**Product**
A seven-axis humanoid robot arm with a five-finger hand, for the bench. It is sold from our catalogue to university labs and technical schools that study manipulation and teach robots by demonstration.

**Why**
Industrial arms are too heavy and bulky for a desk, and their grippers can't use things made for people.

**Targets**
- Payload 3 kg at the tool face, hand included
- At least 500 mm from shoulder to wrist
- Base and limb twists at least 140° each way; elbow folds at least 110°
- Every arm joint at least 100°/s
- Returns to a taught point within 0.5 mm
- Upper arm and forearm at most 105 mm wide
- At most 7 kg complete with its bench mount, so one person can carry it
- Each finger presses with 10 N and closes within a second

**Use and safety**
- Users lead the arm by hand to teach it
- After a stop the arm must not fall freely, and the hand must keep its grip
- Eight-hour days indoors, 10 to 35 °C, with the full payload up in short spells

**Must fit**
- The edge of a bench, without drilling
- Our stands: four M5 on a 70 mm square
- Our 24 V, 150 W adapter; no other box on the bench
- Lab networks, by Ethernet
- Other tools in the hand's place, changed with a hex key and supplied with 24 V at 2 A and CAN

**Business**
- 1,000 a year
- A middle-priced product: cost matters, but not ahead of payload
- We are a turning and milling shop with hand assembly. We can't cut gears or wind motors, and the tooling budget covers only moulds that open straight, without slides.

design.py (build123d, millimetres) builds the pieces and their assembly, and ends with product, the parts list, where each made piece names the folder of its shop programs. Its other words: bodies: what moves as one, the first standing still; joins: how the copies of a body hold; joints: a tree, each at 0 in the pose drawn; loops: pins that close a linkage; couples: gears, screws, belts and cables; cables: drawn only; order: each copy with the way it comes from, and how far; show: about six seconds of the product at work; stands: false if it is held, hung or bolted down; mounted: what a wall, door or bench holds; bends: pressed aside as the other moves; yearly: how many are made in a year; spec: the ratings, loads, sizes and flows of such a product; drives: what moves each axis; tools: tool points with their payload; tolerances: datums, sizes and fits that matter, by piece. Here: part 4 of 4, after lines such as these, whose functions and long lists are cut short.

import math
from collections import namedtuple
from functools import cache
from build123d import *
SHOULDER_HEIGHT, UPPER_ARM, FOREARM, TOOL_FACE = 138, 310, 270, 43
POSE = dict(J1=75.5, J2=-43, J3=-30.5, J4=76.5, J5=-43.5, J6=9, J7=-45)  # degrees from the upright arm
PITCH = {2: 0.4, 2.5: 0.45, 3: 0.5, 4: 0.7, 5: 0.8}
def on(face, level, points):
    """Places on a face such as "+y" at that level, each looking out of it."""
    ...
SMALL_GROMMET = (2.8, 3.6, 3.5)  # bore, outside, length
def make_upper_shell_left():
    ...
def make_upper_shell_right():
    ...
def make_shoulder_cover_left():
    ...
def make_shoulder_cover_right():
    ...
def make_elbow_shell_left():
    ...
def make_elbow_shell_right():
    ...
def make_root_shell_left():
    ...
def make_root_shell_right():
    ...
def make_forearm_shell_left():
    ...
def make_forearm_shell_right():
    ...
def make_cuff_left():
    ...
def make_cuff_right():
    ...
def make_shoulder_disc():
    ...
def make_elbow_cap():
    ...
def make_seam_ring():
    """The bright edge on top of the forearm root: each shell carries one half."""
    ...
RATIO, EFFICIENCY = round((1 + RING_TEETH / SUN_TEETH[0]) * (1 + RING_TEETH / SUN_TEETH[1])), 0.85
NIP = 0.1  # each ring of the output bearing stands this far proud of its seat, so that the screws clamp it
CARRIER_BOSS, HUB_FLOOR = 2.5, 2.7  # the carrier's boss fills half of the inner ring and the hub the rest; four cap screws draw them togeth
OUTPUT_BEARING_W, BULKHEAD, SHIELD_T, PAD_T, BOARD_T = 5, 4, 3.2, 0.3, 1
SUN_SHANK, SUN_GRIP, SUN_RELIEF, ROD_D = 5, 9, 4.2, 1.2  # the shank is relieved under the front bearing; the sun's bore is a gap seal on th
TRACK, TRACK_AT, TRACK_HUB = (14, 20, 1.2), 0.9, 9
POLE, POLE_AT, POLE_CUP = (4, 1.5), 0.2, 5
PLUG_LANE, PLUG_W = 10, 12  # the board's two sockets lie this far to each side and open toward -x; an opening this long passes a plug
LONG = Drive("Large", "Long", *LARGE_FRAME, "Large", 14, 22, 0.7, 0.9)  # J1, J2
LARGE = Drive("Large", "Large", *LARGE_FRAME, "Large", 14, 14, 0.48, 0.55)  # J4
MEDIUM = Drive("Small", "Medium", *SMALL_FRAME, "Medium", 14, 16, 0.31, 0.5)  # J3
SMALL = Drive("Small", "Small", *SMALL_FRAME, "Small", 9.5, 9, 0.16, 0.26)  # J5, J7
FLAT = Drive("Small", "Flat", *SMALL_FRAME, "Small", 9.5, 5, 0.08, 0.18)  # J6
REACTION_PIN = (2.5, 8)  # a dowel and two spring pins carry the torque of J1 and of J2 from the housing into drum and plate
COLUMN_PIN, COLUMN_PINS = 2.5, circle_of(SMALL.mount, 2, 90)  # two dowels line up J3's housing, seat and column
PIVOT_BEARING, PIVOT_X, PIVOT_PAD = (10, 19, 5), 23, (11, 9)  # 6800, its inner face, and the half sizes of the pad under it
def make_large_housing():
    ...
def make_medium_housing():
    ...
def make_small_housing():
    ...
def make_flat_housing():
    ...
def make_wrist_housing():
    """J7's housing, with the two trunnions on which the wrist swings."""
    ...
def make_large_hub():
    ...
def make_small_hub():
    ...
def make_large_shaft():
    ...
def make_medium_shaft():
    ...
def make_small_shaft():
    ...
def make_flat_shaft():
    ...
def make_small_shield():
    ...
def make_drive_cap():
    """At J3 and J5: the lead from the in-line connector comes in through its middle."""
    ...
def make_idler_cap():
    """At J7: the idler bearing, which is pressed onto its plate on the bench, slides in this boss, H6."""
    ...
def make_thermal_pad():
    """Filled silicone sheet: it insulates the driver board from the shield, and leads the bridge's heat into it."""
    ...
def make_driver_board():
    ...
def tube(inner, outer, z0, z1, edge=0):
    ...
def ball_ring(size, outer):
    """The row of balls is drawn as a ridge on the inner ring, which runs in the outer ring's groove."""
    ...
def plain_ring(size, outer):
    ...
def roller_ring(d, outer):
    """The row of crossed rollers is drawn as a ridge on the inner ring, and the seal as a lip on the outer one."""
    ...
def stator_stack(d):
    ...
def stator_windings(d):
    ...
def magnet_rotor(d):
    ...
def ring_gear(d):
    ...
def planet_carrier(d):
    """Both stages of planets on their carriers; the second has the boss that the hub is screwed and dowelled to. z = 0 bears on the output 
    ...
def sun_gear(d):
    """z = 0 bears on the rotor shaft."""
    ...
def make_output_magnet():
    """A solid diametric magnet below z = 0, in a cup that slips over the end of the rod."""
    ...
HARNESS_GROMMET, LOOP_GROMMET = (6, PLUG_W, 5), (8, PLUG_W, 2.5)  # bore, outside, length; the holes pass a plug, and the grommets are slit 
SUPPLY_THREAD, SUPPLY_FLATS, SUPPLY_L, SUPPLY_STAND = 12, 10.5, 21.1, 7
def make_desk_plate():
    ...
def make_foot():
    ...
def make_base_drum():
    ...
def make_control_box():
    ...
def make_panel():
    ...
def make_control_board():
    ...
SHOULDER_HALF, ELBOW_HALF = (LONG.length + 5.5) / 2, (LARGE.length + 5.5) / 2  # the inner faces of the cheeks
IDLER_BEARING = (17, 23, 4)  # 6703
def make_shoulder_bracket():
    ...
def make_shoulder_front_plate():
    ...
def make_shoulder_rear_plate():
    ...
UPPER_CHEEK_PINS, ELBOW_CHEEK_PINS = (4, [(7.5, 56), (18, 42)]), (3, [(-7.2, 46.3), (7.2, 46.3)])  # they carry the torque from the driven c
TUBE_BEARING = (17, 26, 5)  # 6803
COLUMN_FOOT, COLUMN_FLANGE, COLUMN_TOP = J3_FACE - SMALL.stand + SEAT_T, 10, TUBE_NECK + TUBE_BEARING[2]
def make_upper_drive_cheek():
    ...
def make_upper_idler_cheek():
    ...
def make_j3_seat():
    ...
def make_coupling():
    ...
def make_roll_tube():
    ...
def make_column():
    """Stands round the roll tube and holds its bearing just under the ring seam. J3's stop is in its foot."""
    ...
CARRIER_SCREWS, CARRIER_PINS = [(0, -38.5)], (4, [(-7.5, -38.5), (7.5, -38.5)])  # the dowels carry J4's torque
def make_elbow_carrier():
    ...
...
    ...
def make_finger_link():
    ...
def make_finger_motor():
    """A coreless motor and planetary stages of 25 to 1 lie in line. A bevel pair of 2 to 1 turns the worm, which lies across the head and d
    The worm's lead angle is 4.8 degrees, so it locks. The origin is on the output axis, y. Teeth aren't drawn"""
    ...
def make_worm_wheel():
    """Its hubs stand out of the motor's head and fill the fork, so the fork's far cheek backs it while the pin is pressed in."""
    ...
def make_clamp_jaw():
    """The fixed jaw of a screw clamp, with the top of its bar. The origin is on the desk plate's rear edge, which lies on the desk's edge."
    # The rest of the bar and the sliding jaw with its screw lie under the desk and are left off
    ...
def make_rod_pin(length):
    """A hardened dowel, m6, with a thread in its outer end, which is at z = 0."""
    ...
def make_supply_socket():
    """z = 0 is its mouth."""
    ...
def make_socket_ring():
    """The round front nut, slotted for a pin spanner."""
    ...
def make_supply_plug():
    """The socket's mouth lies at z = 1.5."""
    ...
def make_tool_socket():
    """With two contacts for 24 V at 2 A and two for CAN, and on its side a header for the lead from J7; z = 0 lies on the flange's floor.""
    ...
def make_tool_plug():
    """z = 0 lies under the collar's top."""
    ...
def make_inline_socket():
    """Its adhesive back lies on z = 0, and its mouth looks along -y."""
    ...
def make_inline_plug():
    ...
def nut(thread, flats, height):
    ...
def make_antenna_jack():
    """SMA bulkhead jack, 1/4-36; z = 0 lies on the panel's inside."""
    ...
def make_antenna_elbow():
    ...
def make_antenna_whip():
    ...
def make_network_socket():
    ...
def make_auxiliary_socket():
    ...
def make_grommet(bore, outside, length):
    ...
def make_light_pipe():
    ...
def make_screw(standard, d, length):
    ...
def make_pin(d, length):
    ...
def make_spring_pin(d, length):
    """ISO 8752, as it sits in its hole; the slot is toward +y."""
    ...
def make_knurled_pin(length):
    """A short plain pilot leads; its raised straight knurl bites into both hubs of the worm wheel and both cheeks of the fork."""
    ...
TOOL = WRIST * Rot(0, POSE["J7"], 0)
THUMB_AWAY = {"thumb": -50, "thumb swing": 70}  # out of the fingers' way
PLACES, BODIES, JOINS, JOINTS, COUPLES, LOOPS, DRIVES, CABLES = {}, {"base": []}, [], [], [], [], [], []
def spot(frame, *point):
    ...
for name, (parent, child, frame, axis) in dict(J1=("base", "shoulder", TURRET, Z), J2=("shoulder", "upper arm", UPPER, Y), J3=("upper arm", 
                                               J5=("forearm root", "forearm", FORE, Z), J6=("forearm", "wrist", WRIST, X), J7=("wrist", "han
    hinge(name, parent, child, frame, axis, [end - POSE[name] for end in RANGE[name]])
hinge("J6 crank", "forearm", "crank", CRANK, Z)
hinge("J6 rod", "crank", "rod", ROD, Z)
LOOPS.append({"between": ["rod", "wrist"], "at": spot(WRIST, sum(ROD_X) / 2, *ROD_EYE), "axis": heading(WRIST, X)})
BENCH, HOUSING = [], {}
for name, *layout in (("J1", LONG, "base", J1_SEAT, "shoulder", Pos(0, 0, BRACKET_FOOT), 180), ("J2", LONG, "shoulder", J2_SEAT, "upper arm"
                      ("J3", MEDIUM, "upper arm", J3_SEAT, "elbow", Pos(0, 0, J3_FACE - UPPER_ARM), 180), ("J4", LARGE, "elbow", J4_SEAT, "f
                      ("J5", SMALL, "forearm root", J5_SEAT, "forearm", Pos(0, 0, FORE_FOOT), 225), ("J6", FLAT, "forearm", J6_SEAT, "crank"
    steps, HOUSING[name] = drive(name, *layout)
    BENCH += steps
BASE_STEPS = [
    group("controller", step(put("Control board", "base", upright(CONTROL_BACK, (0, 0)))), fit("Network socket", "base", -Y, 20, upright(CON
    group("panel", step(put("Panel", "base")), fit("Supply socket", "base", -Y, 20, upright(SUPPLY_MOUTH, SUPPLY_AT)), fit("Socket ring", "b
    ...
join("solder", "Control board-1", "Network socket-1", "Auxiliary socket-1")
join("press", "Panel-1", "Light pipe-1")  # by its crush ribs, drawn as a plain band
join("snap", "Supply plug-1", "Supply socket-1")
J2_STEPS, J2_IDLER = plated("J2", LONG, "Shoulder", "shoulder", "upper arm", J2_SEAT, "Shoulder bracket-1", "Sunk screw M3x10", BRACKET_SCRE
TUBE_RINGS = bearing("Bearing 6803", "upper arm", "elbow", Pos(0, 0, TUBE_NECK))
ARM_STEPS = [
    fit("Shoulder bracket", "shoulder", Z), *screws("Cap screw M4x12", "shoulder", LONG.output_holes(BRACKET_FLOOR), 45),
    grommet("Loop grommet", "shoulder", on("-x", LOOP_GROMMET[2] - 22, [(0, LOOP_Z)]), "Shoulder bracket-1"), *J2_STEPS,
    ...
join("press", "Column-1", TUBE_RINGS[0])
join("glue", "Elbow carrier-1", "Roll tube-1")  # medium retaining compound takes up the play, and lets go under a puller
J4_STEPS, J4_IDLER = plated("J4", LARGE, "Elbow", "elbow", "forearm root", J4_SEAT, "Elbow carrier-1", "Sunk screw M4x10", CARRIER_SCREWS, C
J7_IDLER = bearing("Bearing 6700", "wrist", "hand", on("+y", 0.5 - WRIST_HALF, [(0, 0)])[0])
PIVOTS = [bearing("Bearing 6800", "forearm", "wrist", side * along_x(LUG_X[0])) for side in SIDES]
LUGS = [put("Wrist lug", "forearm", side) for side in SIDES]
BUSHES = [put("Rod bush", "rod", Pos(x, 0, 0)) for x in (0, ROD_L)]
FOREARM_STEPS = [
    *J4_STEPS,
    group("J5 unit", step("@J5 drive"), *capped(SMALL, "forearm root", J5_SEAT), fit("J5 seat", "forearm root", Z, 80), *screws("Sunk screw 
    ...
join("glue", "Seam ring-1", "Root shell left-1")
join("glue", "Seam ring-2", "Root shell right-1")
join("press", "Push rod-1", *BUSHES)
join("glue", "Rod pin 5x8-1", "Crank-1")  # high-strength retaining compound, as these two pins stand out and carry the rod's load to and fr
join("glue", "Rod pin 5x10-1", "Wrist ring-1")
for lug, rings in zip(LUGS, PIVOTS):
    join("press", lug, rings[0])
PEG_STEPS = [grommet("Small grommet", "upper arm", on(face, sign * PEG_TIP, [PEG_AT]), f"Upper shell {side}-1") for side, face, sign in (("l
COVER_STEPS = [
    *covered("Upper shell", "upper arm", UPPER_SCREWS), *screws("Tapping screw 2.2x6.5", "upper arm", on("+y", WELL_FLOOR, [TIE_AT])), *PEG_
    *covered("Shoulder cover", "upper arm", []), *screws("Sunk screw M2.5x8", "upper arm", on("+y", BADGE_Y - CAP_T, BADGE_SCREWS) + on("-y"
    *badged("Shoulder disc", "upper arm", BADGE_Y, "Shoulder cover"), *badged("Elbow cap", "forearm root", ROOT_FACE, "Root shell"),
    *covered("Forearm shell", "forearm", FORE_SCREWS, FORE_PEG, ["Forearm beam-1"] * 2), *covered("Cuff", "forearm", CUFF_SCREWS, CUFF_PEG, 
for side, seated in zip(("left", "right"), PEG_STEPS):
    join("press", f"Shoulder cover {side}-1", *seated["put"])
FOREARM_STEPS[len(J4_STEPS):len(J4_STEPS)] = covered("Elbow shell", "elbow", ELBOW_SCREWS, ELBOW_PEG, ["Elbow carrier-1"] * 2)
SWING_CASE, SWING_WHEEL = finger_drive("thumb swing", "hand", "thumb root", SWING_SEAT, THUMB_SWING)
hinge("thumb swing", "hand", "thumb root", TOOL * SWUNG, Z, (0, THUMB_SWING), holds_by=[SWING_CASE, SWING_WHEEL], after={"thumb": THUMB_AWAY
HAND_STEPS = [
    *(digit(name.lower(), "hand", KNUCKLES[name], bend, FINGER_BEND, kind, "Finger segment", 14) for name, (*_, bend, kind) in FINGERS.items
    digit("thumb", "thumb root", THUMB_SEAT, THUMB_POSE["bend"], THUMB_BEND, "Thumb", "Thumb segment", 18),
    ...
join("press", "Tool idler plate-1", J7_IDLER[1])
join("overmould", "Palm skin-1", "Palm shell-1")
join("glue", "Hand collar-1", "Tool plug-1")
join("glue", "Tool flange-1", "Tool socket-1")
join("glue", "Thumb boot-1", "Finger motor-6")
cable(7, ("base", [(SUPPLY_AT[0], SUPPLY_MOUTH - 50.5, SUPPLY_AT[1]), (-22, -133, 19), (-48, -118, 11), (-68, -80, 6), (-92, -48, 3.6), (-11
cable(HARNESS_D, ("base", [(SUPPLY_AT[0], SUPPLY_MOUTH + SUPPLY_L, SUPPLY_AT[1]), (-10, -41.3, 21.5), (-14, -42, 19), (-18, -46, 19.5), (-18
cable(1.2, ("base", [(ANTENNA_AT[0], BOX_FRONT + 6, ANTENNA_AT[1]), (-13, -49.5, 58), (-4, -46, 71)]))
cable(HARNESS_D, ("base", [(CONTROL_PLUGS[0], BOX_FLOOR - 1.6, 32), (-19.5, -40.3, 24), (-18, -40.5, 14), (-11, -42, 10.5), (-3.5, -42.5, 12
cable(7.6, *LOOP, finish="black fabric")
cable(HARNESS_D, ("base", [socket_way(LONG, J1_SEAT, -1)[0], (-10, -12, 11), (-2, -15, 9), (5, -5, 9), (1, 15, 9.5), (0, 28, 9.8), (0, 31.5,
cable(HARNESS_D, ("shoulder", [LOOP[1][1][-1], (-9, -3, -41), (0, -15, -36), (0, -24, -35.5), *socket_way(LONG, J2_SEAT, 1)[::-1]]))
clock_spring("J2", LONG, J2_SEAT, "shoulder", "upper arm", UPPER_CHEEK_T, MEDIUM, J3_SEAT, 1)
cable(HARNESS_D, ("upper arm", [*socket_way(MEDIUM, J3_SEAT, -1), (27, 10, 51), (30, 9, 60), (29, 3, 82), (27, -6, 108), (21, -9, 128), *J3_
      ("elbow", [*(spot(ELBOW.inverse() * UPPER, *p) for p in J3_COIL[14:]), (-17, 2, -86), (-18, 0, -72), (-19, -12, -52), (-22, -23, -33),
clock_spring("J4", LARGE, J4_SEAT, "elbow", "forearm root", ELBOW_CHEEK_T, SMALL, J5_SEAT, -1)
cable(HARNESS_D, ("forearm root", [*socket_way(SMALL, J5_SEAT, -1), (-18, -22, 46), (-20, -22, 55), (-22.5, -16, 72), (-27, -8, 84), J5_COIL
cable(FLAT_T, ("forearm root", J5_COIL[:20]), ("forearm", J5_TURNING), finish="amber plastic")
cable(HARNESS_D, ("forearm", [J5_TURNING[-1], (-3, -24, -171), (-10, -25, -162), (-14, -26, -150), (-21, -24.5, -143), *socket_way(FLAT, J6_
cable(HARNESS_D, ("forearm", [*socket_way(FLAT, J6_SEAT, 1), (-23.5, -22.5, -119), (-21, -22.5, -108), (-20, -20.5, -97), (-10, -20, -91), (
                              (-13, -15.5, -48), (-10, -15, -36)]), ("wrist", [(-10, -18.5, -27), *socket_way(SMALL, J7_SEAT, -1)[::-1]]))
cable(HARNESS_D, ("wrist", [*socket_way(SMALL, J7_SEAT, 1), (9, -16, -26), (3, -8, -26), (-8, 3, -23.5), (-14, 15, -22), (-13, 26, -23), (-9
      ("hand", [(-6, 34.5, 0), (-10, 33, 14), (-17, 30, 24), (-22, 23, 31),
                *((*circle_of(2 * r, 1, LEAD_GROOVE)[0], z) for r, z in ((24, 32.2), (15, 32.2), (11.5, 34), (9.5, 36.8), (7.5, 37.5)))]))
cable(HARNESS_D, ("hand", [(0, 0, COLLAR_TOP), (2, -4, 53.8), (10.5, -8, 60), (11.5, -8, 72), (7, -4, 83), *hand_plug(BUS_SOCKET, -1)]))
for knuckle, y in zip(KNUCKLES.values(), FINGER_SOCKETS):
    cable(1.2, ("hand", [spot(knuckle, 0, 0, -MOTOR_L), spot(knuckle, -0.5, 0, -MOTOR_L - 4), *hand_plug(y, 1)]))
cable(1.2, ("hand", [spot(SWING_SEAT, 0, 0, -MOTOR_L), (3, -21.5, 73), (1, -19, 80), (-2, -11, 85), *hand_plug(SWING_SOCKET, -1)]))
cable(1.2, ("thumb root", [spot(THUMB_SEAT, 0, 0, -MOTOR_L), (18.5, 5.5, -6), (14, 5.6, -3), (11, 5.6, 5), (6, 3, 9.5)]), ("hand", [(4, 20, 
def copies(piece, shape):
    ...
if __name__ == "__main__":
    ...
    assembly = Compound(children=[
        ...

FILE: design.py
        *copies("Large hub", make_large_hub()),  # Large hub
        *copies("Large planet carrier", planet_carrier(LARGE)),  # Large planet carrier
        *copies("Large output bearing outer ring", roller_ring(LARGE, True)),  # Large output bearing outer ring
        *copies("Large output bearing inner ring", roller_ring(LARGE, False)),  # Large output bearing inner ring
        *copies("Long encoder rod", make_pin(ROD_D, LONG.rod)),  # Long encoder rod
        *copies("Output encoder magnet", make_output_magnet()),  # Output encoder magnet
        *copies("Thermal pad", make_thermal_pad()),  # Thermal pad
        *copies("Pin 4x14", make_pin(4, 14)),  # Pin 4x14
        *copies("Spring pin 4x14", make_spring_pin(4, 14)),  # Spring pin 4x14
        *copies("Cap screw M4x6", make_screw("ISO4762", 4, 6)),  # Cap screw M4x6
        *copies("Driver board", make_driver_board()),  # Driver board
        *copies("Sunk screw M4x10", make_screw("ISO10642", 4, 10)),  # Sunk screw M4x10
        *copies("Pin 4x10", make_pin(4, 10)),  # Pin 4x10
        *copies("Small grommet", make_grommet(*SMALL_GROMMET)),  # Small grommet
        *copies("Sunk screw M2.5x8", make_screw("ISO10642", 2.5, 8)),  # Sunk screw M2.5x8
        *copies("Pan screw M2x4", make_screw("ISO7045", 2, 4)),  # Pan screw M2x4
        *copies("Medium housing", make_medium_housing()),  # Medium housing
        *copies("Medium stator", stator_stack(MEDIUM)),  # Medium stator
        *copies("Medium windings", stator_windings(MEDIUM)),  # Medium windings
        *copies("Medium shaft", make_medium_shaft()),  # Medium shaft
        *copies("Medium sun gear", sun_gear(MEDIUM)),  # Medium sun gear
        *copies("Medium ring gear", ring_gear(MEDIUM)),  # Medium ring gear
        *copies("Medium planet carrier", planet_carrier(MEDIUM)),  # Medium planet carrier
        *copies("Small sun gear", sun_gear(SMALL)),  # Small sun gear
        *copies("Medium magnet rotor", magnet_rotor(MEDIUM)),  # Medium magnet rotor
        *copies("Small shield", make_small_shield()),  # Small shield
        *copies("Small ring gear", ring_gear(SMALL)),  # Small ring gear
        *copies("Small hub", make_small_hub()),  # Small hub
        *copies("Small planet carrier", planet_carrier(SMALL)),  # Small planet carrier
        *copies("Small output bearing outer ring", roller_ring(SMALL, True)),  # Small output bearing outer ring
        *copies("Small output bearing inner ring", roller_ring(SMALL, False)),  # Small output bearing inner ring
        *copies("Medium encoder rod", make_pin(ROD_D, MEDIUM.rod)),  # Medium encoder rod
        *copies("Sunk screw M3x8", make_screw("ISO10642", 3, 8)),  # Sunk screw M3x8
        *copies("Pin 3x8", make_pin(3, 8)),  # Pin 3x8
        *copies("Pin 3x12", make_pin(3, 12)),  # Pin 3x12
        *copies("Spring pin 3x8", make_spring_pin(3, 8)),  # Spring pin 3x8
        *copies("Spring pin 3x12", make_spring_pin(3, 12)),  # Spring pin 3x12
        *copies("Pin 2.5x16", make_pin(2.5, 16)),  # Pin 2.5x16
        *copies("Large housing", make_large_housing()),  # Large housing
        *copies("Large stator", stator_stack(LARGE)),  # Large stator
        *copies("Large windings", stator_windings(LARGE)),  # Large windings
        *copies("Large shaft", make_large_shaft()),  # Large shaft
        *copies("Large magnet rotor", magnet_rotor(LARGE)),  # Large magnet rotor
        *copies("Large encoder rod", make_pin(ROD_D, LARGE.rod)),  # Large encoder rod
        *copies("Small housing", make_small_housing()),  # Small housing
        *copies("Wrist housing", make_wrist_housing()),  # Wrist housing
        *copies("Small stator", stator_stack(SMALL)),  # Small stator
        *copies("Small windings", stator_windings(SMALL)),  # Small windings
        *copies("Small shaft", make_small_shaft()),  # Small shaft
        *copies("Small magnet rotor", magnet_rotor(SMALL)),  # Small magnet rotor
        *copies("Small encoder rod", make_pin(ROD_D, SMALL.rod)),  # Small encoder rod
        *copies("Flat housing", make_flat_housing()),  # Flat housing
        *copies("Flat stator", stator_stack(FLAT)),  # Flat stator
        *copies("Flat windings", stator_windings(FLAT)),  # Flat windings
        *copies("Flat shaft", make_flat_shaft()),  # Flat shaft
        *copies("Flat magnet rotor", magnet_rotor(FLAT)),  # Flat magnet rotor
        *copies("Flat encoder rod", make_pin(ROD_D, FLAT.rod)),  # Flat encoder rod
        *copies("Control board", make_control_board()),  # Control board
        *copies("Network socket", make_network_socket()),  # Network socket
        *copies("Auxiliary socket", make_auxiliary_socket()),  # Auxiliary socket
        *copies("Panel", make_panel()),  # Panel
        *copies("Supply socket", make_supply_socket()),  # Supply socket
        *copies("Socket ring", make_socket_ring()),  # Socket ring
        *copies("Socket nut", nut(SUPPLY_THREAD, 14, 2.5)),  # Socket nut
        *copies("Antenna jack", make_antenna_jack()),  # Antenna jack
        *copies("Antenna nut", nut(6.35, 8, 2)),  # Antenna nut
        *copies("Light pipe", make_light_pipe()),  # Light pipe
        *copies("Base drum", make_base_drum()),  # Base drum
        *copies("Sunk screw M2.5x10", make_screw("ISO10642", 2.5, 10)),  # Sunk screw M2.5x10
        *copies("Control box", make_control_box()),  # Control box
        *copies("Harness grommet", make_grommet(*HARNESS_GROMMET)),  # Harness grommet
        *copies("Loop grommet", make_grommet(*LOOP_GROMMET)),  # Loop grommet
        *copies("Pan screw M2x5", make_screw("ISO7045", 2, 5)),  # Pan screw M2x5
        *copies("Button screw M2.5x6", make_screw("ISO7380", 2.5, 6)),  # Button screw M2.5x6
        *copies("Foot", make_foot()),  # Foot
        *copies("Sunk screw M3x12", make_screw("ISO10642", 3, 12)),  # Sunk screw M3x12
        *copies("Desk plate", make_desk_plate()),  # Desk plate
        *copies("Cap screw M5x16", make_screw("ISO4762", 5, 16)),  # Cap screw M5x16
        *copies("Clamp jaw", make_clamp_jaw()),  # Clamp jaw
        *copies("Antenna elbow", make_antenna_elbow()),  # Antenna elbow
        *copies("Antenna whip", make_antenna_whip()),  # Antenna whip
        *copies("Supply plug", make_supply_plug()),  # Supply plug
        *copies("Shoulder front plate", make_shoulder_front_plate()),  # Shoulder front plate
        *copies("Shoulder rear plate", make_shoulder_rear_plate()),  # Shoulder rear plate
        *copies("Bearing 6703 outer ring", ball_ring(IDLER_BEARING, True)),  # Bearing 6703 outer ring
        *copies("Bearing 6703 inner ring", ball_ring(IDLER_BEARING, False)),  # Bearing 6703 inner ring
        *copies("Sunk screw M3x10", make_screw("ISO10642", 3, 10)),  # Sunk screw M3x10
        *copies("Bearing 6803 outer ring", plain_ring(TUBE_BEARING, True)),  # Bearing 6803 outer ring
        *copies("Bearing 6803 inner ring", plain_ring(TUBE_BEARING, False)),  # Bearing 6803 inner ring
        *copies("Shoulder bracket", make_shoulder_bracket()),  # Shoulder bracket
        *copies("Cap screw M4x12", make_screw("ISO4762", 4, 12)),  # Cap screw M4x12
        *copies("Drive cap", make_drive_cap()),  # Drive cap
        *copies("Idler cap", make_idler_cap()),  # Idler cap
        *copies("In-line socket", make_inline_socket()),  # In-line socket
        *copies("In-line plug", make_inline_plug()),  # In-line plug
        *copies("Pin 2.5x8", make_pin(*REACTION_PIN)),  # Pin 2.5x8
        *copies("Spring pin 2.5x8", make_spring_pin(*REACTION_PIN)),  # Spring pin 2.5x8
        *copies("J3 seat", make_j3_seat()),  # J3 seat
        *copies("Coupling", make_coupling()),  # Coupling
        *copies("Cap screw M3x10", make_screw("ISO4762", 3, 10)),  # Cap screw M3x10
        *copies("Roll tube", make_roll_tube()),  # Roll tube
        *copies("Pin 4x20", make_pin(4, 20)),  # Pin 4x20
        *copies("Column", make_column()),  # Column
        *copies("Cap screw M2.5x20", make_screw("ISO4762", 2.5, 20)),  # Cap screw M2.5x20
        *copies("Upper drive cheek", make_upper_drive_cheek()),  # Upper drive cheek
        *copies("Upper idler cheek", make_upper_idler_cheek()),  # Upper idler cheek
        *copies("Sunk screw M4x12", make_screw("ISO10642", 4, 12)),  # Sunk screw M4x12
        *copies("Elbow carrier", make_elbow_carrier()),  # Elbow carrier
        *copies("Pin 4x28", make_pin(4, 28)),  # Pin 4x28
        *copies("Elbow front plate", make_elbow_front_plate()),  # Elbow front plate
        *copies("Elbow rear plate", make_elbow_rear_plate()),  # Elbow rear plate
        *copies("Bearing 6800 outer ring", plain_ring(PIVOT_BEARING, True)),  # Bearing 6800 outer ring
        *copies("Bearing 6800 inner ring", plain_ring(PIVOT_BEARING, False)),  # Bearing 6800 inner ring
        *copies("Wrist lug", make_wrist_lug()),  # Wrist lug
        *copies("Rod bush", tube(ROD_BUSH[0] + 0.03, ROD_BUSH[1], 0, ROD_BUSH[2], 0.2)),  # Rod bush
        *copies("Rod pin 5x8", make_rod_pin(8)),  # Rod pin 5x8
        *copies("Rod pin 5x10", make_rod_pin(10)),  # Rod pin 5x10
        *copies("Button screw M3x4", make_screw("ISO7380", 3, 4)),  # Button screw M3x4
        *copies("Button screw M3x6", make_screw("ISO7380", 3, 6)),  # Button screw M3x6
        *copies("Cap screw M3x6", make_screw("ISO4762", 3, 6)),  # Cap screw M3x6
        *copies("Nut M3", nut(3, 5.5, 2.4)),  # Nut M3
        *copies("J5 seat", make_j5_seat()),  # J5 seat
        *copies("Sunk screw M2.5x12", make_screw("ISO10642", 2.5, 12)),  # Sunk screw M2.5x12
        *copies("Elbow drive cheek", make_elbow_drive_cheek()),  # Elbow drive cheek
        *copies("Elbow idler cheek", make_elbow_idler_cheek()),  # Elbow idler cheek
        *copies("Root shell left", make_root_shell_left()),  # Root shell left
        *copies("Cap screw M2.5x6", make_screw("ISO4762", 2.5, 6)),  # Cap screw M2.5x6
        *copies("Root shell right", make_root_shell_right()),  # Root shell right
        *copies("Seam ring", make_seam_ring()),  # Seam ring
        *copies("Forearm foot", make_forearm_foot()),  # Forearm foot
        *copies("Spine front plate", make_spine_front_plate()),  # Spine front plate
        *copies("Spine rear plate", make_spine_rear_plate()),  # Spine rear plate
        *copies("Sunk screw M2x8", make_screw("ISO10642", 2, 8)),  # Sunk screw M2x8
        *copies("Forearm beam", make_forearm_beam()),  # Forearm beam
        *copies("Cap screw M3x8", make_screw("ISO4762", 3, 8)),  # Cap screw M3x8
        *copies("Crank", make_crank()),  # Crank
        *copies("Rod shim", tube(ROD_BUSH[0] + 0.05, EYE_D, 0, ROD_SHIM)),  # Rod shim
        *copies("Wrist ring", make_wrist_ring()),  # Wrist ring
        *copies("Pivot washer", tube(*PIVOT_WASHER[:2], 0, PIVOT_WASHER[2])),  # Pivot washer
        *copies("Pin 3x10", make_pin(3, 10)),  # Pin 3x10
        *copies("Push rod", make_push_rod()),  # Push rod
        *copies("Upper shell left", make_upper_shell_left()),  # Upper shell left
        *copies("Upper shell right", make_upper_shell_right()),  # Upper shell right
        *copies("Tapping screw 2.2x6.5", make_screw("TAPPING", 2.2, 6.5)),  # Tapping screw 2.2x6.5
        *copies("Shoulder cover left", make_shoulder_cover_left()),  # Shoulder cover left
        *copies("Shoulder cover right", make_shoulder_cover_right()),  # Shoulder cover right
        *copies("Shoulder disc", make_shoulder_disc()),  # Shoulder disc
        *copies("Elbow cap", make_elbow_cap()),  # Elbow cap
        *copies("Forearm shell left", make_forearm_shell_left()),  # Forearm shell left
        *copies("Forearm shell right", make_forearm_shell_right()),  # Forearm shell right

        *copies("Cuff left", make_cuff_left()),  # Cuff left
        *copies("Cuff right", make_cuff_right()),  # Cuff right
        *copies("Elbow shell left", make_elbow_shell_left()),  # Elbow shell left
        *copies("Elbow shell right", make_elbow_shell_right()),  # Elbow shell right
        *copies("Finger motor", make_finger_motor()),  # Finger motor
        *copies("Worm wheel", make_worm_wheel()),  # Worm wheel
        *copies("Finger segment", make_finger_segment()),  # Finger segment
        *copies("Short tip", make_short_tip()),  # Short tip
        *copies("Short pad", make_short_pad()),  # Short pad
        *copies("Finger link", make_finger_link()),  # Finger link
        *copies("Pin 2x8", make_pin(2, 8)),  # Pin 2x8
        *copies("Pin 2x14", make_pin(2, 14)),  # Pin 2x14
        *copies("Knurled pin 3x14", make_knurled_pin(14)),  # Knurled pin 3x14
        *copies("Long tip", make_long_tip()),  # Long tip
        *copies("Long pad", make_long_pad()),  # Long pad
        *copies("Thumb segment", make_thumb_segment()),  # Thumb segment
        *copies("Thumb tip", make_thumb_tip()),  # Thumb tip
        *copies("Thumb pad", make_thumb_pad()),  # Thumb pad
        *copies("Pin 2x18", make_pin(2, 18)),  # Pin 2x18
        *copies("Knurled pin 3x18", make_knurled_pin(18)),  # Knurled pin 3x18
        *copies("Thumb bracket", make_thumb_bracket()),  # Thumb bracket
        *copies("Hand collar", make_hand_collar()),  # Hand collar
        *copies("Pin 3x6", make_pin(*COLLAR_PIN)),  # Pin 3x6
        *copies("Tool plug", make_tool_plug()),  # Tool plug
        *copies("Palm frame", make_palm_frame()),  # Palm frame
        *copies("Sunk screw M2x5", make_screw("ISO10642", 2, 5)),  # Sunk screw M2x5
        *copies("Palm shell", make_palm_shell()),  # Palm shell
        *copies("Tapping screw 2.9x9.5", make_screw("TAPPING", 2.9, 9.5)),  # Tapping screw 2.9x9.5
        *copies("Hand board", make_hand_board()),  # Hand board
        *copies("Hand back", make_hand_back()),  # Hand back
        *copies("Cap screw M2.5x5", make_screw("ISO4762", 2.5, 5)),  # Cap screw M2.5x5
        *copies("Palm skin", make_palm_skin()),  # Palm skin
        *copies("Thumb boot", make_thumb_boot()),  # Thumb boot
        *copies("Tool drive plate", make_tool_drive_plate()),  # Tool drive plate
        *copies("Sunk screw M3x6", make_screw("ISO10642", 3, 6)),  # Sunk screw M3x6
        *copies("Tool flange", make_tool_flange()),  # Tool flange
        *copies("Tool socket", make_tool_socket()),  # Tool socket
        *copies("Tool idler plate", make_tool_idler_plate()),  # Tool idler plate
        *copies("Sunk screw M2.5x6", make_screw("ISO10642", 2.5, 6)),  # Sunk screw M2.5x6
    ])

# ================================================================ pieces
PIECES = {}
ALUMINIUM, STRONG_ALUMINIUM = "aluminium 6061-T6", "aluminium 7075-T6"


def made(material, finish, *names, **more):
    PIECES.update({name: {"folder": name.lower().replace(" ", "_"), "material": material, "finish": finish, **more} for name in names})


def bought(what, material, finish, parts):
    """parts: the unit's pieces with their grams."""
    PIECES.update({name: {"bought": what, "material": material, "finish": finish, "grams": grams} for name, grams in parts.items()})


def thread(piece, male, d, pitch, start, end):
    PIECES[piece].setdefault("threads", []).append({"male": male, "d": d, "pitch": pitch, "from": list(start), "to": list(end)})


sides = lambda *names: [f"{name} {side}" for name in names for side in ("left", "right")]
made(ALUMINIUM, "#26262a anodised", "Desk plate", "Foot", "Base drum", "Control box", "Panel", "Shoulder bracket", "Shoulder front plate", "Shoulder rear plate", "Upper drive cheek", "Upper idler cheek", "J3 seat",
     "Elbow carrier", "Elbow front plate", "Elbow rear plate", "Elbow drive cheek", "Elbow idler cheek", "J5 seat", "Forearm beam", "Wrist lug", "Tool drive plate", "Tool idler plate",
     "Tool flange", "Hand collar", "Palm frame", "Finger link", "Drive cap", "Idler cap")
made(ALUMINIUM, "aluminium", "Forearm foot", "Spine front plate", "Spine rear plate", "Seam ring", "Large shield", "Small shield",
     "Finger segment", "Thumb segment", "Long tip", "Short tip", "Thumb tip")
made(STRONG_ALUMINIUM, "#26262a anodised", "Long housing", "Large housing", "Medium housing", "Small housing", "Flat housing", "Wrist housing", "Wrist ring", "Push rod", "Thumb bracket")
made(STRONG_ALUMINIUM, "aluminium", "Large hub", "Small hub", "Long shaft", "Large shaft", "Medium shaft", "Small shaft", "Flat shaft", "Coupling", "Roll tube", "Column", "Crank")
made("ABS", "#1d1d20 plastic", *sides("Upper shell", "Elbow shell", "Root shell", "Forearm shell"), "Elbow cap", "Palm shell")
made("ABS", "#e9e9e7 plastic", *sides("Shoulder cover"))
made("ABS", "#d2d4d9 plastic", "Shoulder disc")
made("ABS", "#9a9b9e plastic", *sides("Cuff"), "Hand back")
made("TPE", "#5a5c60 rubber", "Palm skin")
made("silicone", "#5a5c60 rubber", "Thumb boot", "Long pad", "Short pad", "Thumb pad")
made("silicone", "#8fb4d8 rubber", "Thermal pad")
made("FR4", "green plastic", "Driver board", "Control board", "Hand board")

for d, grams in ((LONG, (125, 36, 60)), (LARGE, (78, 34, 38)), (MEDIUM, (76, 18, 23)), (SMALL, (43, 17, 13)), (FLAT, (23, 17, 7))):
    motor = f"frameless torque motor {d.stator} x {d.stack}, bore {d.rotor}, 24 V, {d.torque} N m, peak {d.peak} N m, with a 10k thermistor in the winding"
    for part, material, finish, g in zip(("stator", "windings", "magnet rotor"), ("laminated silicon steel", "copper, potted", "steel ring with neodymium magnets"), ("steel", "copper", "nickel"), grams):
        bought(motor, material, finish, {f"{d.name} {part}": g})
    bought(f"ground rod {ROD_D} x {d.rod}, not magnetic", "stainless steel 316", "ground steel", {f"{d.name} encoder rod": round(0.009 * d.rod, 2)})
for d, rings in ((LARGE, (14, 13)), (SMALL, (10, 9))):
    bought(f"crossed roller bearing {d.hub} x {d.seat} x {OUTPUT_BEARING_W}, sealed", "bearing steel", "ground steel", dict(zip((f"{d.frame} output bearing {ring} ring" for ring in ("outer", "inner")), rings)))
for d, gears in ((LARGE, (36, 112, 2)), (MEDIUM, (25, 52, 1.6)), (SMALL, (17, 36, 1.6))):
    bought(f"planetary reducer set {d.seat} x {d.gears}, two stages, {RATIO} to 1", "case-hardened steel", "steel", dict(zip((f"{d.gearing} {part}" for part in ("ring gear", "planet carrier", "sun gear")), gears)))
    for p in d.hub_screws:
        thread(f"{d.gearing} planet carrier", False, d.hub_screw, PITCH[d.hub_screw], (*p, CARRIER_BOSS), (*p, -1.3))
for number, grams in ((6700, (1.2, 0.7)), (6703, (2.5, 1.5))):
    bought(f"ball bearing {number}, sealed", "bearing steel", "ground steel", dict(zip((f"Bearing {number} {ring} ring" for ring in ("outer", "inner")), grams)))
PIECES.update({f"Bearing {number} {ring} ring": {"bought": f"BEARING {number}"} for number in (6803, 6800) for ring in ("outer", "inner")})
bought("wave spring washer for bearing 6700, 14.6 x 12.4 x 0.15, free height 1, 15 N", "spring steel", "bright steel", {"Wave washer": 0.06})
PIECES["Wave washer"]["flexible"] = True
bought("encoder ring magnet {1} x {0} x {2}, 14 poles, on a steel hub".format(*TRACK), "bonded neodymium", "dark grey plastic", {"Rotor encoder ring": 2})
bought("diametric encoder magnet {} x {} in a brass cup".format(*POLE), "neodymium", "nickel", {"Output encoder magnet": 0.4})
bought(f"self-locking micro worm gear motor 10 mm, coreless, 1100 to 1, with position sensor, 12 V, {FINGER_TORQUE[0]} N m", "steel", "blackened steel", {"Finger motor": 20, "Worm wheel": 1.5})
for z in MOTOR_SCREWS:
    for side in (1, -1):
        thread("Finger motor", False, 2, PITCH[2], (side * FINGER_R, 0, z), (side * (FINGER_R - MOTOR_THREAD), 0, z))
bought("wrapped composite bush {} x {} x {}".format(*ROD_BUSH), "mild steel strip with sintered bronze and PTFE lining", "tin-plated steel", {"Rod bush": 0.4})
for length in (8, 10):
    bought(f"hardened dowel pin with inside thread M3, 5 x {length}", "hardened steel", "ground steel", {f"Rod pin 5x{length}": round(0.15 * length - 0.25, 1)})
    thread(f"Rod pin 5x{length}", False, 3, PITCH[3], (0, 0, 0), (0, 0, -5))
bought("shim ring 5 x 10 x 0.5, steel, DIN 988", "steel", "steel", {"Rod shim": 0.23})
bought("large washer {} x {} x {}".format(*PIVOT_WASHER), "stainless steel", "steel", {"Pivot washer": 0.7})
bought("screw clamp with powder-coated light-alloy jaws and a steel bar 15 x 5, head and top of the bar", "die-cast aluminium", "#f0681e plastic", {"Clamp jaw": 44})
bought("push-pull panel socket 1B with two nuts, 4 pins, 10 A", "brass", "chrome", {"Supply socket": 8, "Socket ring": 2, "Socket nut": 1})
bought("push-pull plug 1B, 4 pins, 10 A, with the lead of the 24 V 150 W adapter", "brass", "chrome", {"Supply plug": 22})
bought("SMA bulkhead jack with pigtail", "brass", "gold", {"Antenna jack": 3, "Antenna nut": 0.5})
bought("2.4 GHz elbow antenna, SMA", "brass", "gold", {"Antenna elbow": 4})
bought("2.4 GHz elbow antenna, SMA", "TPE", "black plastic", {"Antenna whip": 1})
bought("RJ45 jack, upright, shielded, with magnetics", "brass", "nickel", {"Network socket": 4})
bought("push-in tool socket, 4 contacts, 3 A", "PBT-GF30", "black plastic", {"Tool socket": 1.2})
bought("push-in tool plug, 4 contacts, 3 A", "PBT-GF30", "black plastic", {"Tool plug": 1})
bought("wire-to-wire connector, 4 poles at 2 mm, 6.5 A, keyed and latched, with adhesive back", "PBT-GF30", "black plastic", {"In-line socket": 0.6, "In-line plug": 0.4})
bought("XT30 2+2 board socket", "PA6", "black plastic", {"Auxiliary socket": 2})
for name, size in (("Harness grommet", HARNESS_GROMMET), ("Loop grommet", LOOP_GROMMET), ("Small grommet", SMALL_GROMMET)):
    bought("rubber sleeve grommet {} x {} x {}".format(*size) + ", slit" * (size[1] == PLUG_W), "rubber EPDM", "black rubber", {name: 0.1})
bought("light pipe 4 x 15", "PC", "#58e070 plastic", {"Light pipe": 0.2})
thread("Supply socket", True, SUPPLY_THREAD, 1, (0, 0, 0), (0, 0, -16))
thread("Socket ring", False, SUPPLY_THREAD, 1, (0, 0, 0), (0, 0, 3.5))
thread("Socket nut", False, SUPPLY_THREAD, 1, (0, 0, 0), (0, 0, 2.5))
thread("Antenna jack", True, 6.35, 0.706, (0, 0, 0), (0, 0, 10))
thread("Antenna nut", False, 6.35, 0.706, (0, 0, 0), (0, 0, 2))
thread("Antenna elbow", False, 6.35, 0.706, (0, 0, 0), (0, 0, 6))
STANDARDS = {"Sunk screw": "ISO10642", "Cap screw": "ISO4762", "Button screw": "ISO7380", "Pan screw": "ISO7045", "Tapping screw": "TAPPING", "Pin": "ISO2338", "Nut": "ISO4032"}
for name in PLACES:
    kind, _, size = name.rpartition(" ")
    if kind in STANDARDS:
        PIECES[name] = {"bought": f"{STANDARDS[kind]} {size}", "finish": "stainless steel"}
    elif kind == "Knurled pin":
        bought(f"knurled pin {size}, hardened to 48 HRC", "hardened stainless steel 420", "steel", {name: 0.8})
    elif kind == "Spring pin":
        d, length = map(float, size.split("x"))
        bought(f"slotted spring pin ISO 8752 {d:g} x {length:g}, heavy duty", "spring steel", "oiled spring steel", {name: round(0.0036 * d * d * length, 2)})
        PIECES[name]["flexible"] = True
PIECES["Sunk screw M2x8"].update(material="alloy steel, class 10.9", finish="blackened steel")  # these hold the thumb's two motors against the grip

# ---------------------------------------------------------------- tolerances
# Two solid dowels go into both pieces only if their holes lie alike: each pair is reamed H7 in one set-up, and held to this position.
DOWEL_POSITION = 0.016
TOLERANCES = {}


def dowelled(piece, d, places):
    """States size and position of a piece's dowel holes, by their mouths."""
    features = TOLERANCES.setdefault(piece, {"general": "ISO 2768-mK", "features": []})["features"]
    features += [{"at": spot(place, 0, 0, -1), "d": d, "size": "H7", "position": DOWEL_POSITION} for place in places]


dowelled("Medium housing", COLUMN_PIN, on("+z", -MEDIUM.stand - NIP, COLUMN_PINS))
dowelled("J3 seat", COLUMN_PIN, on("+z", COLUMN_FOOT, COLUMN_PINS))
dowelled("Column", COLUMN_PIN, on("-z", COLUMN_FOOT, COLUMN_PINS))
for pieces, half, (size, points) in ((("Upper drive cheek", "J3 seat"), SHOULDER_HALF, UPPER_CHEEK_PINS), (("Elbow drive cheek", "J5 seat"), ELBOW_HALF, ELBOW_CHEEK_PINS),
                                     (("Elbow front plate", "Elbow carrier"), ELBOW_HALF - LARGE.stand, CARRIER_PINS), (("Elbow carrier", "Elbow rear plate"), ELBOW_HALF - LARGE.length, CARRIER_PINS)):
    for piece, face in zip(pieces, ("-y", "+y")):
        dowelled(piece, size, on(face, half, points))
dowelled("Wrist lug", LUG_PIN, on("+x", LUG_X[1], LUG_PINS))
dowelled("Forearm beam", LUG_PIN, lug_holes(LUG_X[0], LUG_PINS))

OPEN_HAND = {**{name.lower(): -finger[3] for name, finger in FINGERS.items()}, **THUMB_AWAY}
FIST = {**{name.lower(): 45 - finger[3] for name, finger in FINGERS.items()}, "thumb": -48, "thumb swing": 15}
AT_REST = {name: 0 for name in (*POSE, *OPEN_HAND)}
PICK, PLACE = dict(J1=-70, J2=75, J3=30, J4=5, J5=90, J6=-25, J7=70), dict(J1=10, J2=45, J3=70, J4=-40, J5=-30, J6=35, J7=10)

product = {
    "name": "Seven-axis humanoid robot arm with five-finger hand",
    "yearly": 1000,
    "pieces": PIECES, "bodies": BODIES, "joins": JOINS, "joints": JOINTS, "loops": LOOPS, "couples": COUPLES, "drives": DRIVES, "tolerances": TOLERANCES,
    "tools": [{"on": "Tool flange-1", "at": spot(TOOL, 0, 0, TOOL_FACE), "payload_kg": 3}],
    "bends": [["Thumb boot-1", "Palm skin-1"], ["Thumb boot-1", "Palm shell-1"], ["Thumb boot-1", "Hand back-1"]],
    # 24 V rail: outside adapter, 150 W (6.3 A) at most, through the push-pull plug, the fuse and the surge clamp on the control board.
    # The controller slows the joints so that together they take 90 W at most; it never takes their holding current.
    # 3.3 V rails: a converter on each board, 0.3 A. 12 V rail: a 2 A fuse and a converter on the hand board, for the six gear motors, which are held to 0.66 A each. Their worms keep the grip without current, also after a stop; only the thumb's gear isn't yet made for a full grip.
    # What the motors give back on braking goes into a 4.7 ohm resistor on the control board, 150 W in pulses, which a comparator switches in at 27 V.
    # One harness of 24 V and CAN runs from the control board through the drum's wall to J1, by the outside loop to J2, and on from driver to driver: J3, J4, J5, J6, J7, tool socket, hand board.
    # Each driver feeds its motor by three leads through the shield, and reads the rotor's ring and the output's magnet with two sensors on its underside. A resonator times its CAN port, as on the hand board.
    # Two more leads bring the winding's thermistor to the driver, which has another beside its bridge. At 85 C it warns; at 100 C the controller lowers the arm to its rest and switches the joint off.
    # There are no brakes and no fan. A stop from the web page, or a lost link, halts the joints; the drivers stay fed and hold the arm.
    # A stop button plugs into the auxiliary socket. A second after it opens, the control board cuts the drives' 24 V with no help from software, and lays 0.33 ohm across their rail, so that the arm sinks slowly.
    # The 24 V itself holds the drives' cut-off closed and the resistor's switch open. Below 18 V both let go, so a power cut has the same effect.
    # The button is optional: its plug itself lifts the board's bypass, and the controller sees whether it is there. The stop latches; the rail comes back only with the loop closed and a new start from the web page.
    # Every joint has metal stops at both ends, just past its range, on which it finds its zero
    "cables": CABLES,
    "order": [*BENCH, *BASE_STEPS, *ARM_STEPS, *FOREARM_STEPS, *COVER_STEPS, *HAND_STEPS],
    "show": [{"move": {**AT_REST, **THUMB_AWAY, "J7": 15}, "seconds": 0.4},
             {"move": {**PICK, **OPEN_HAND}, "seconds": 1.6},
             {"move": {**PICK, **FIST}, "seconds": 0.6},
             {"move": {**PLACE, **FIST}, "seconds": 1.5},
             {"move": {**PLACE, **OPEN_HAND}, "seconds": 0.5},
             {"move": {**AT_REST, **THUMB_AWAY}, "seconds": 1.4},
             {"move": AT_REST, "seconds": 0.4}],
    "stands": False, "mounted": ["Desk plate-1", "Clamp jaw-1", "Clamp jaw-2"],
    # By the pieces' volumes: about 5420 g for the arm with its base and hand, 900 g for the desk plate and 90 g for its clamp heads.
    "spec": {"grams": 6400, "volts": 24, "watts": 150},
}
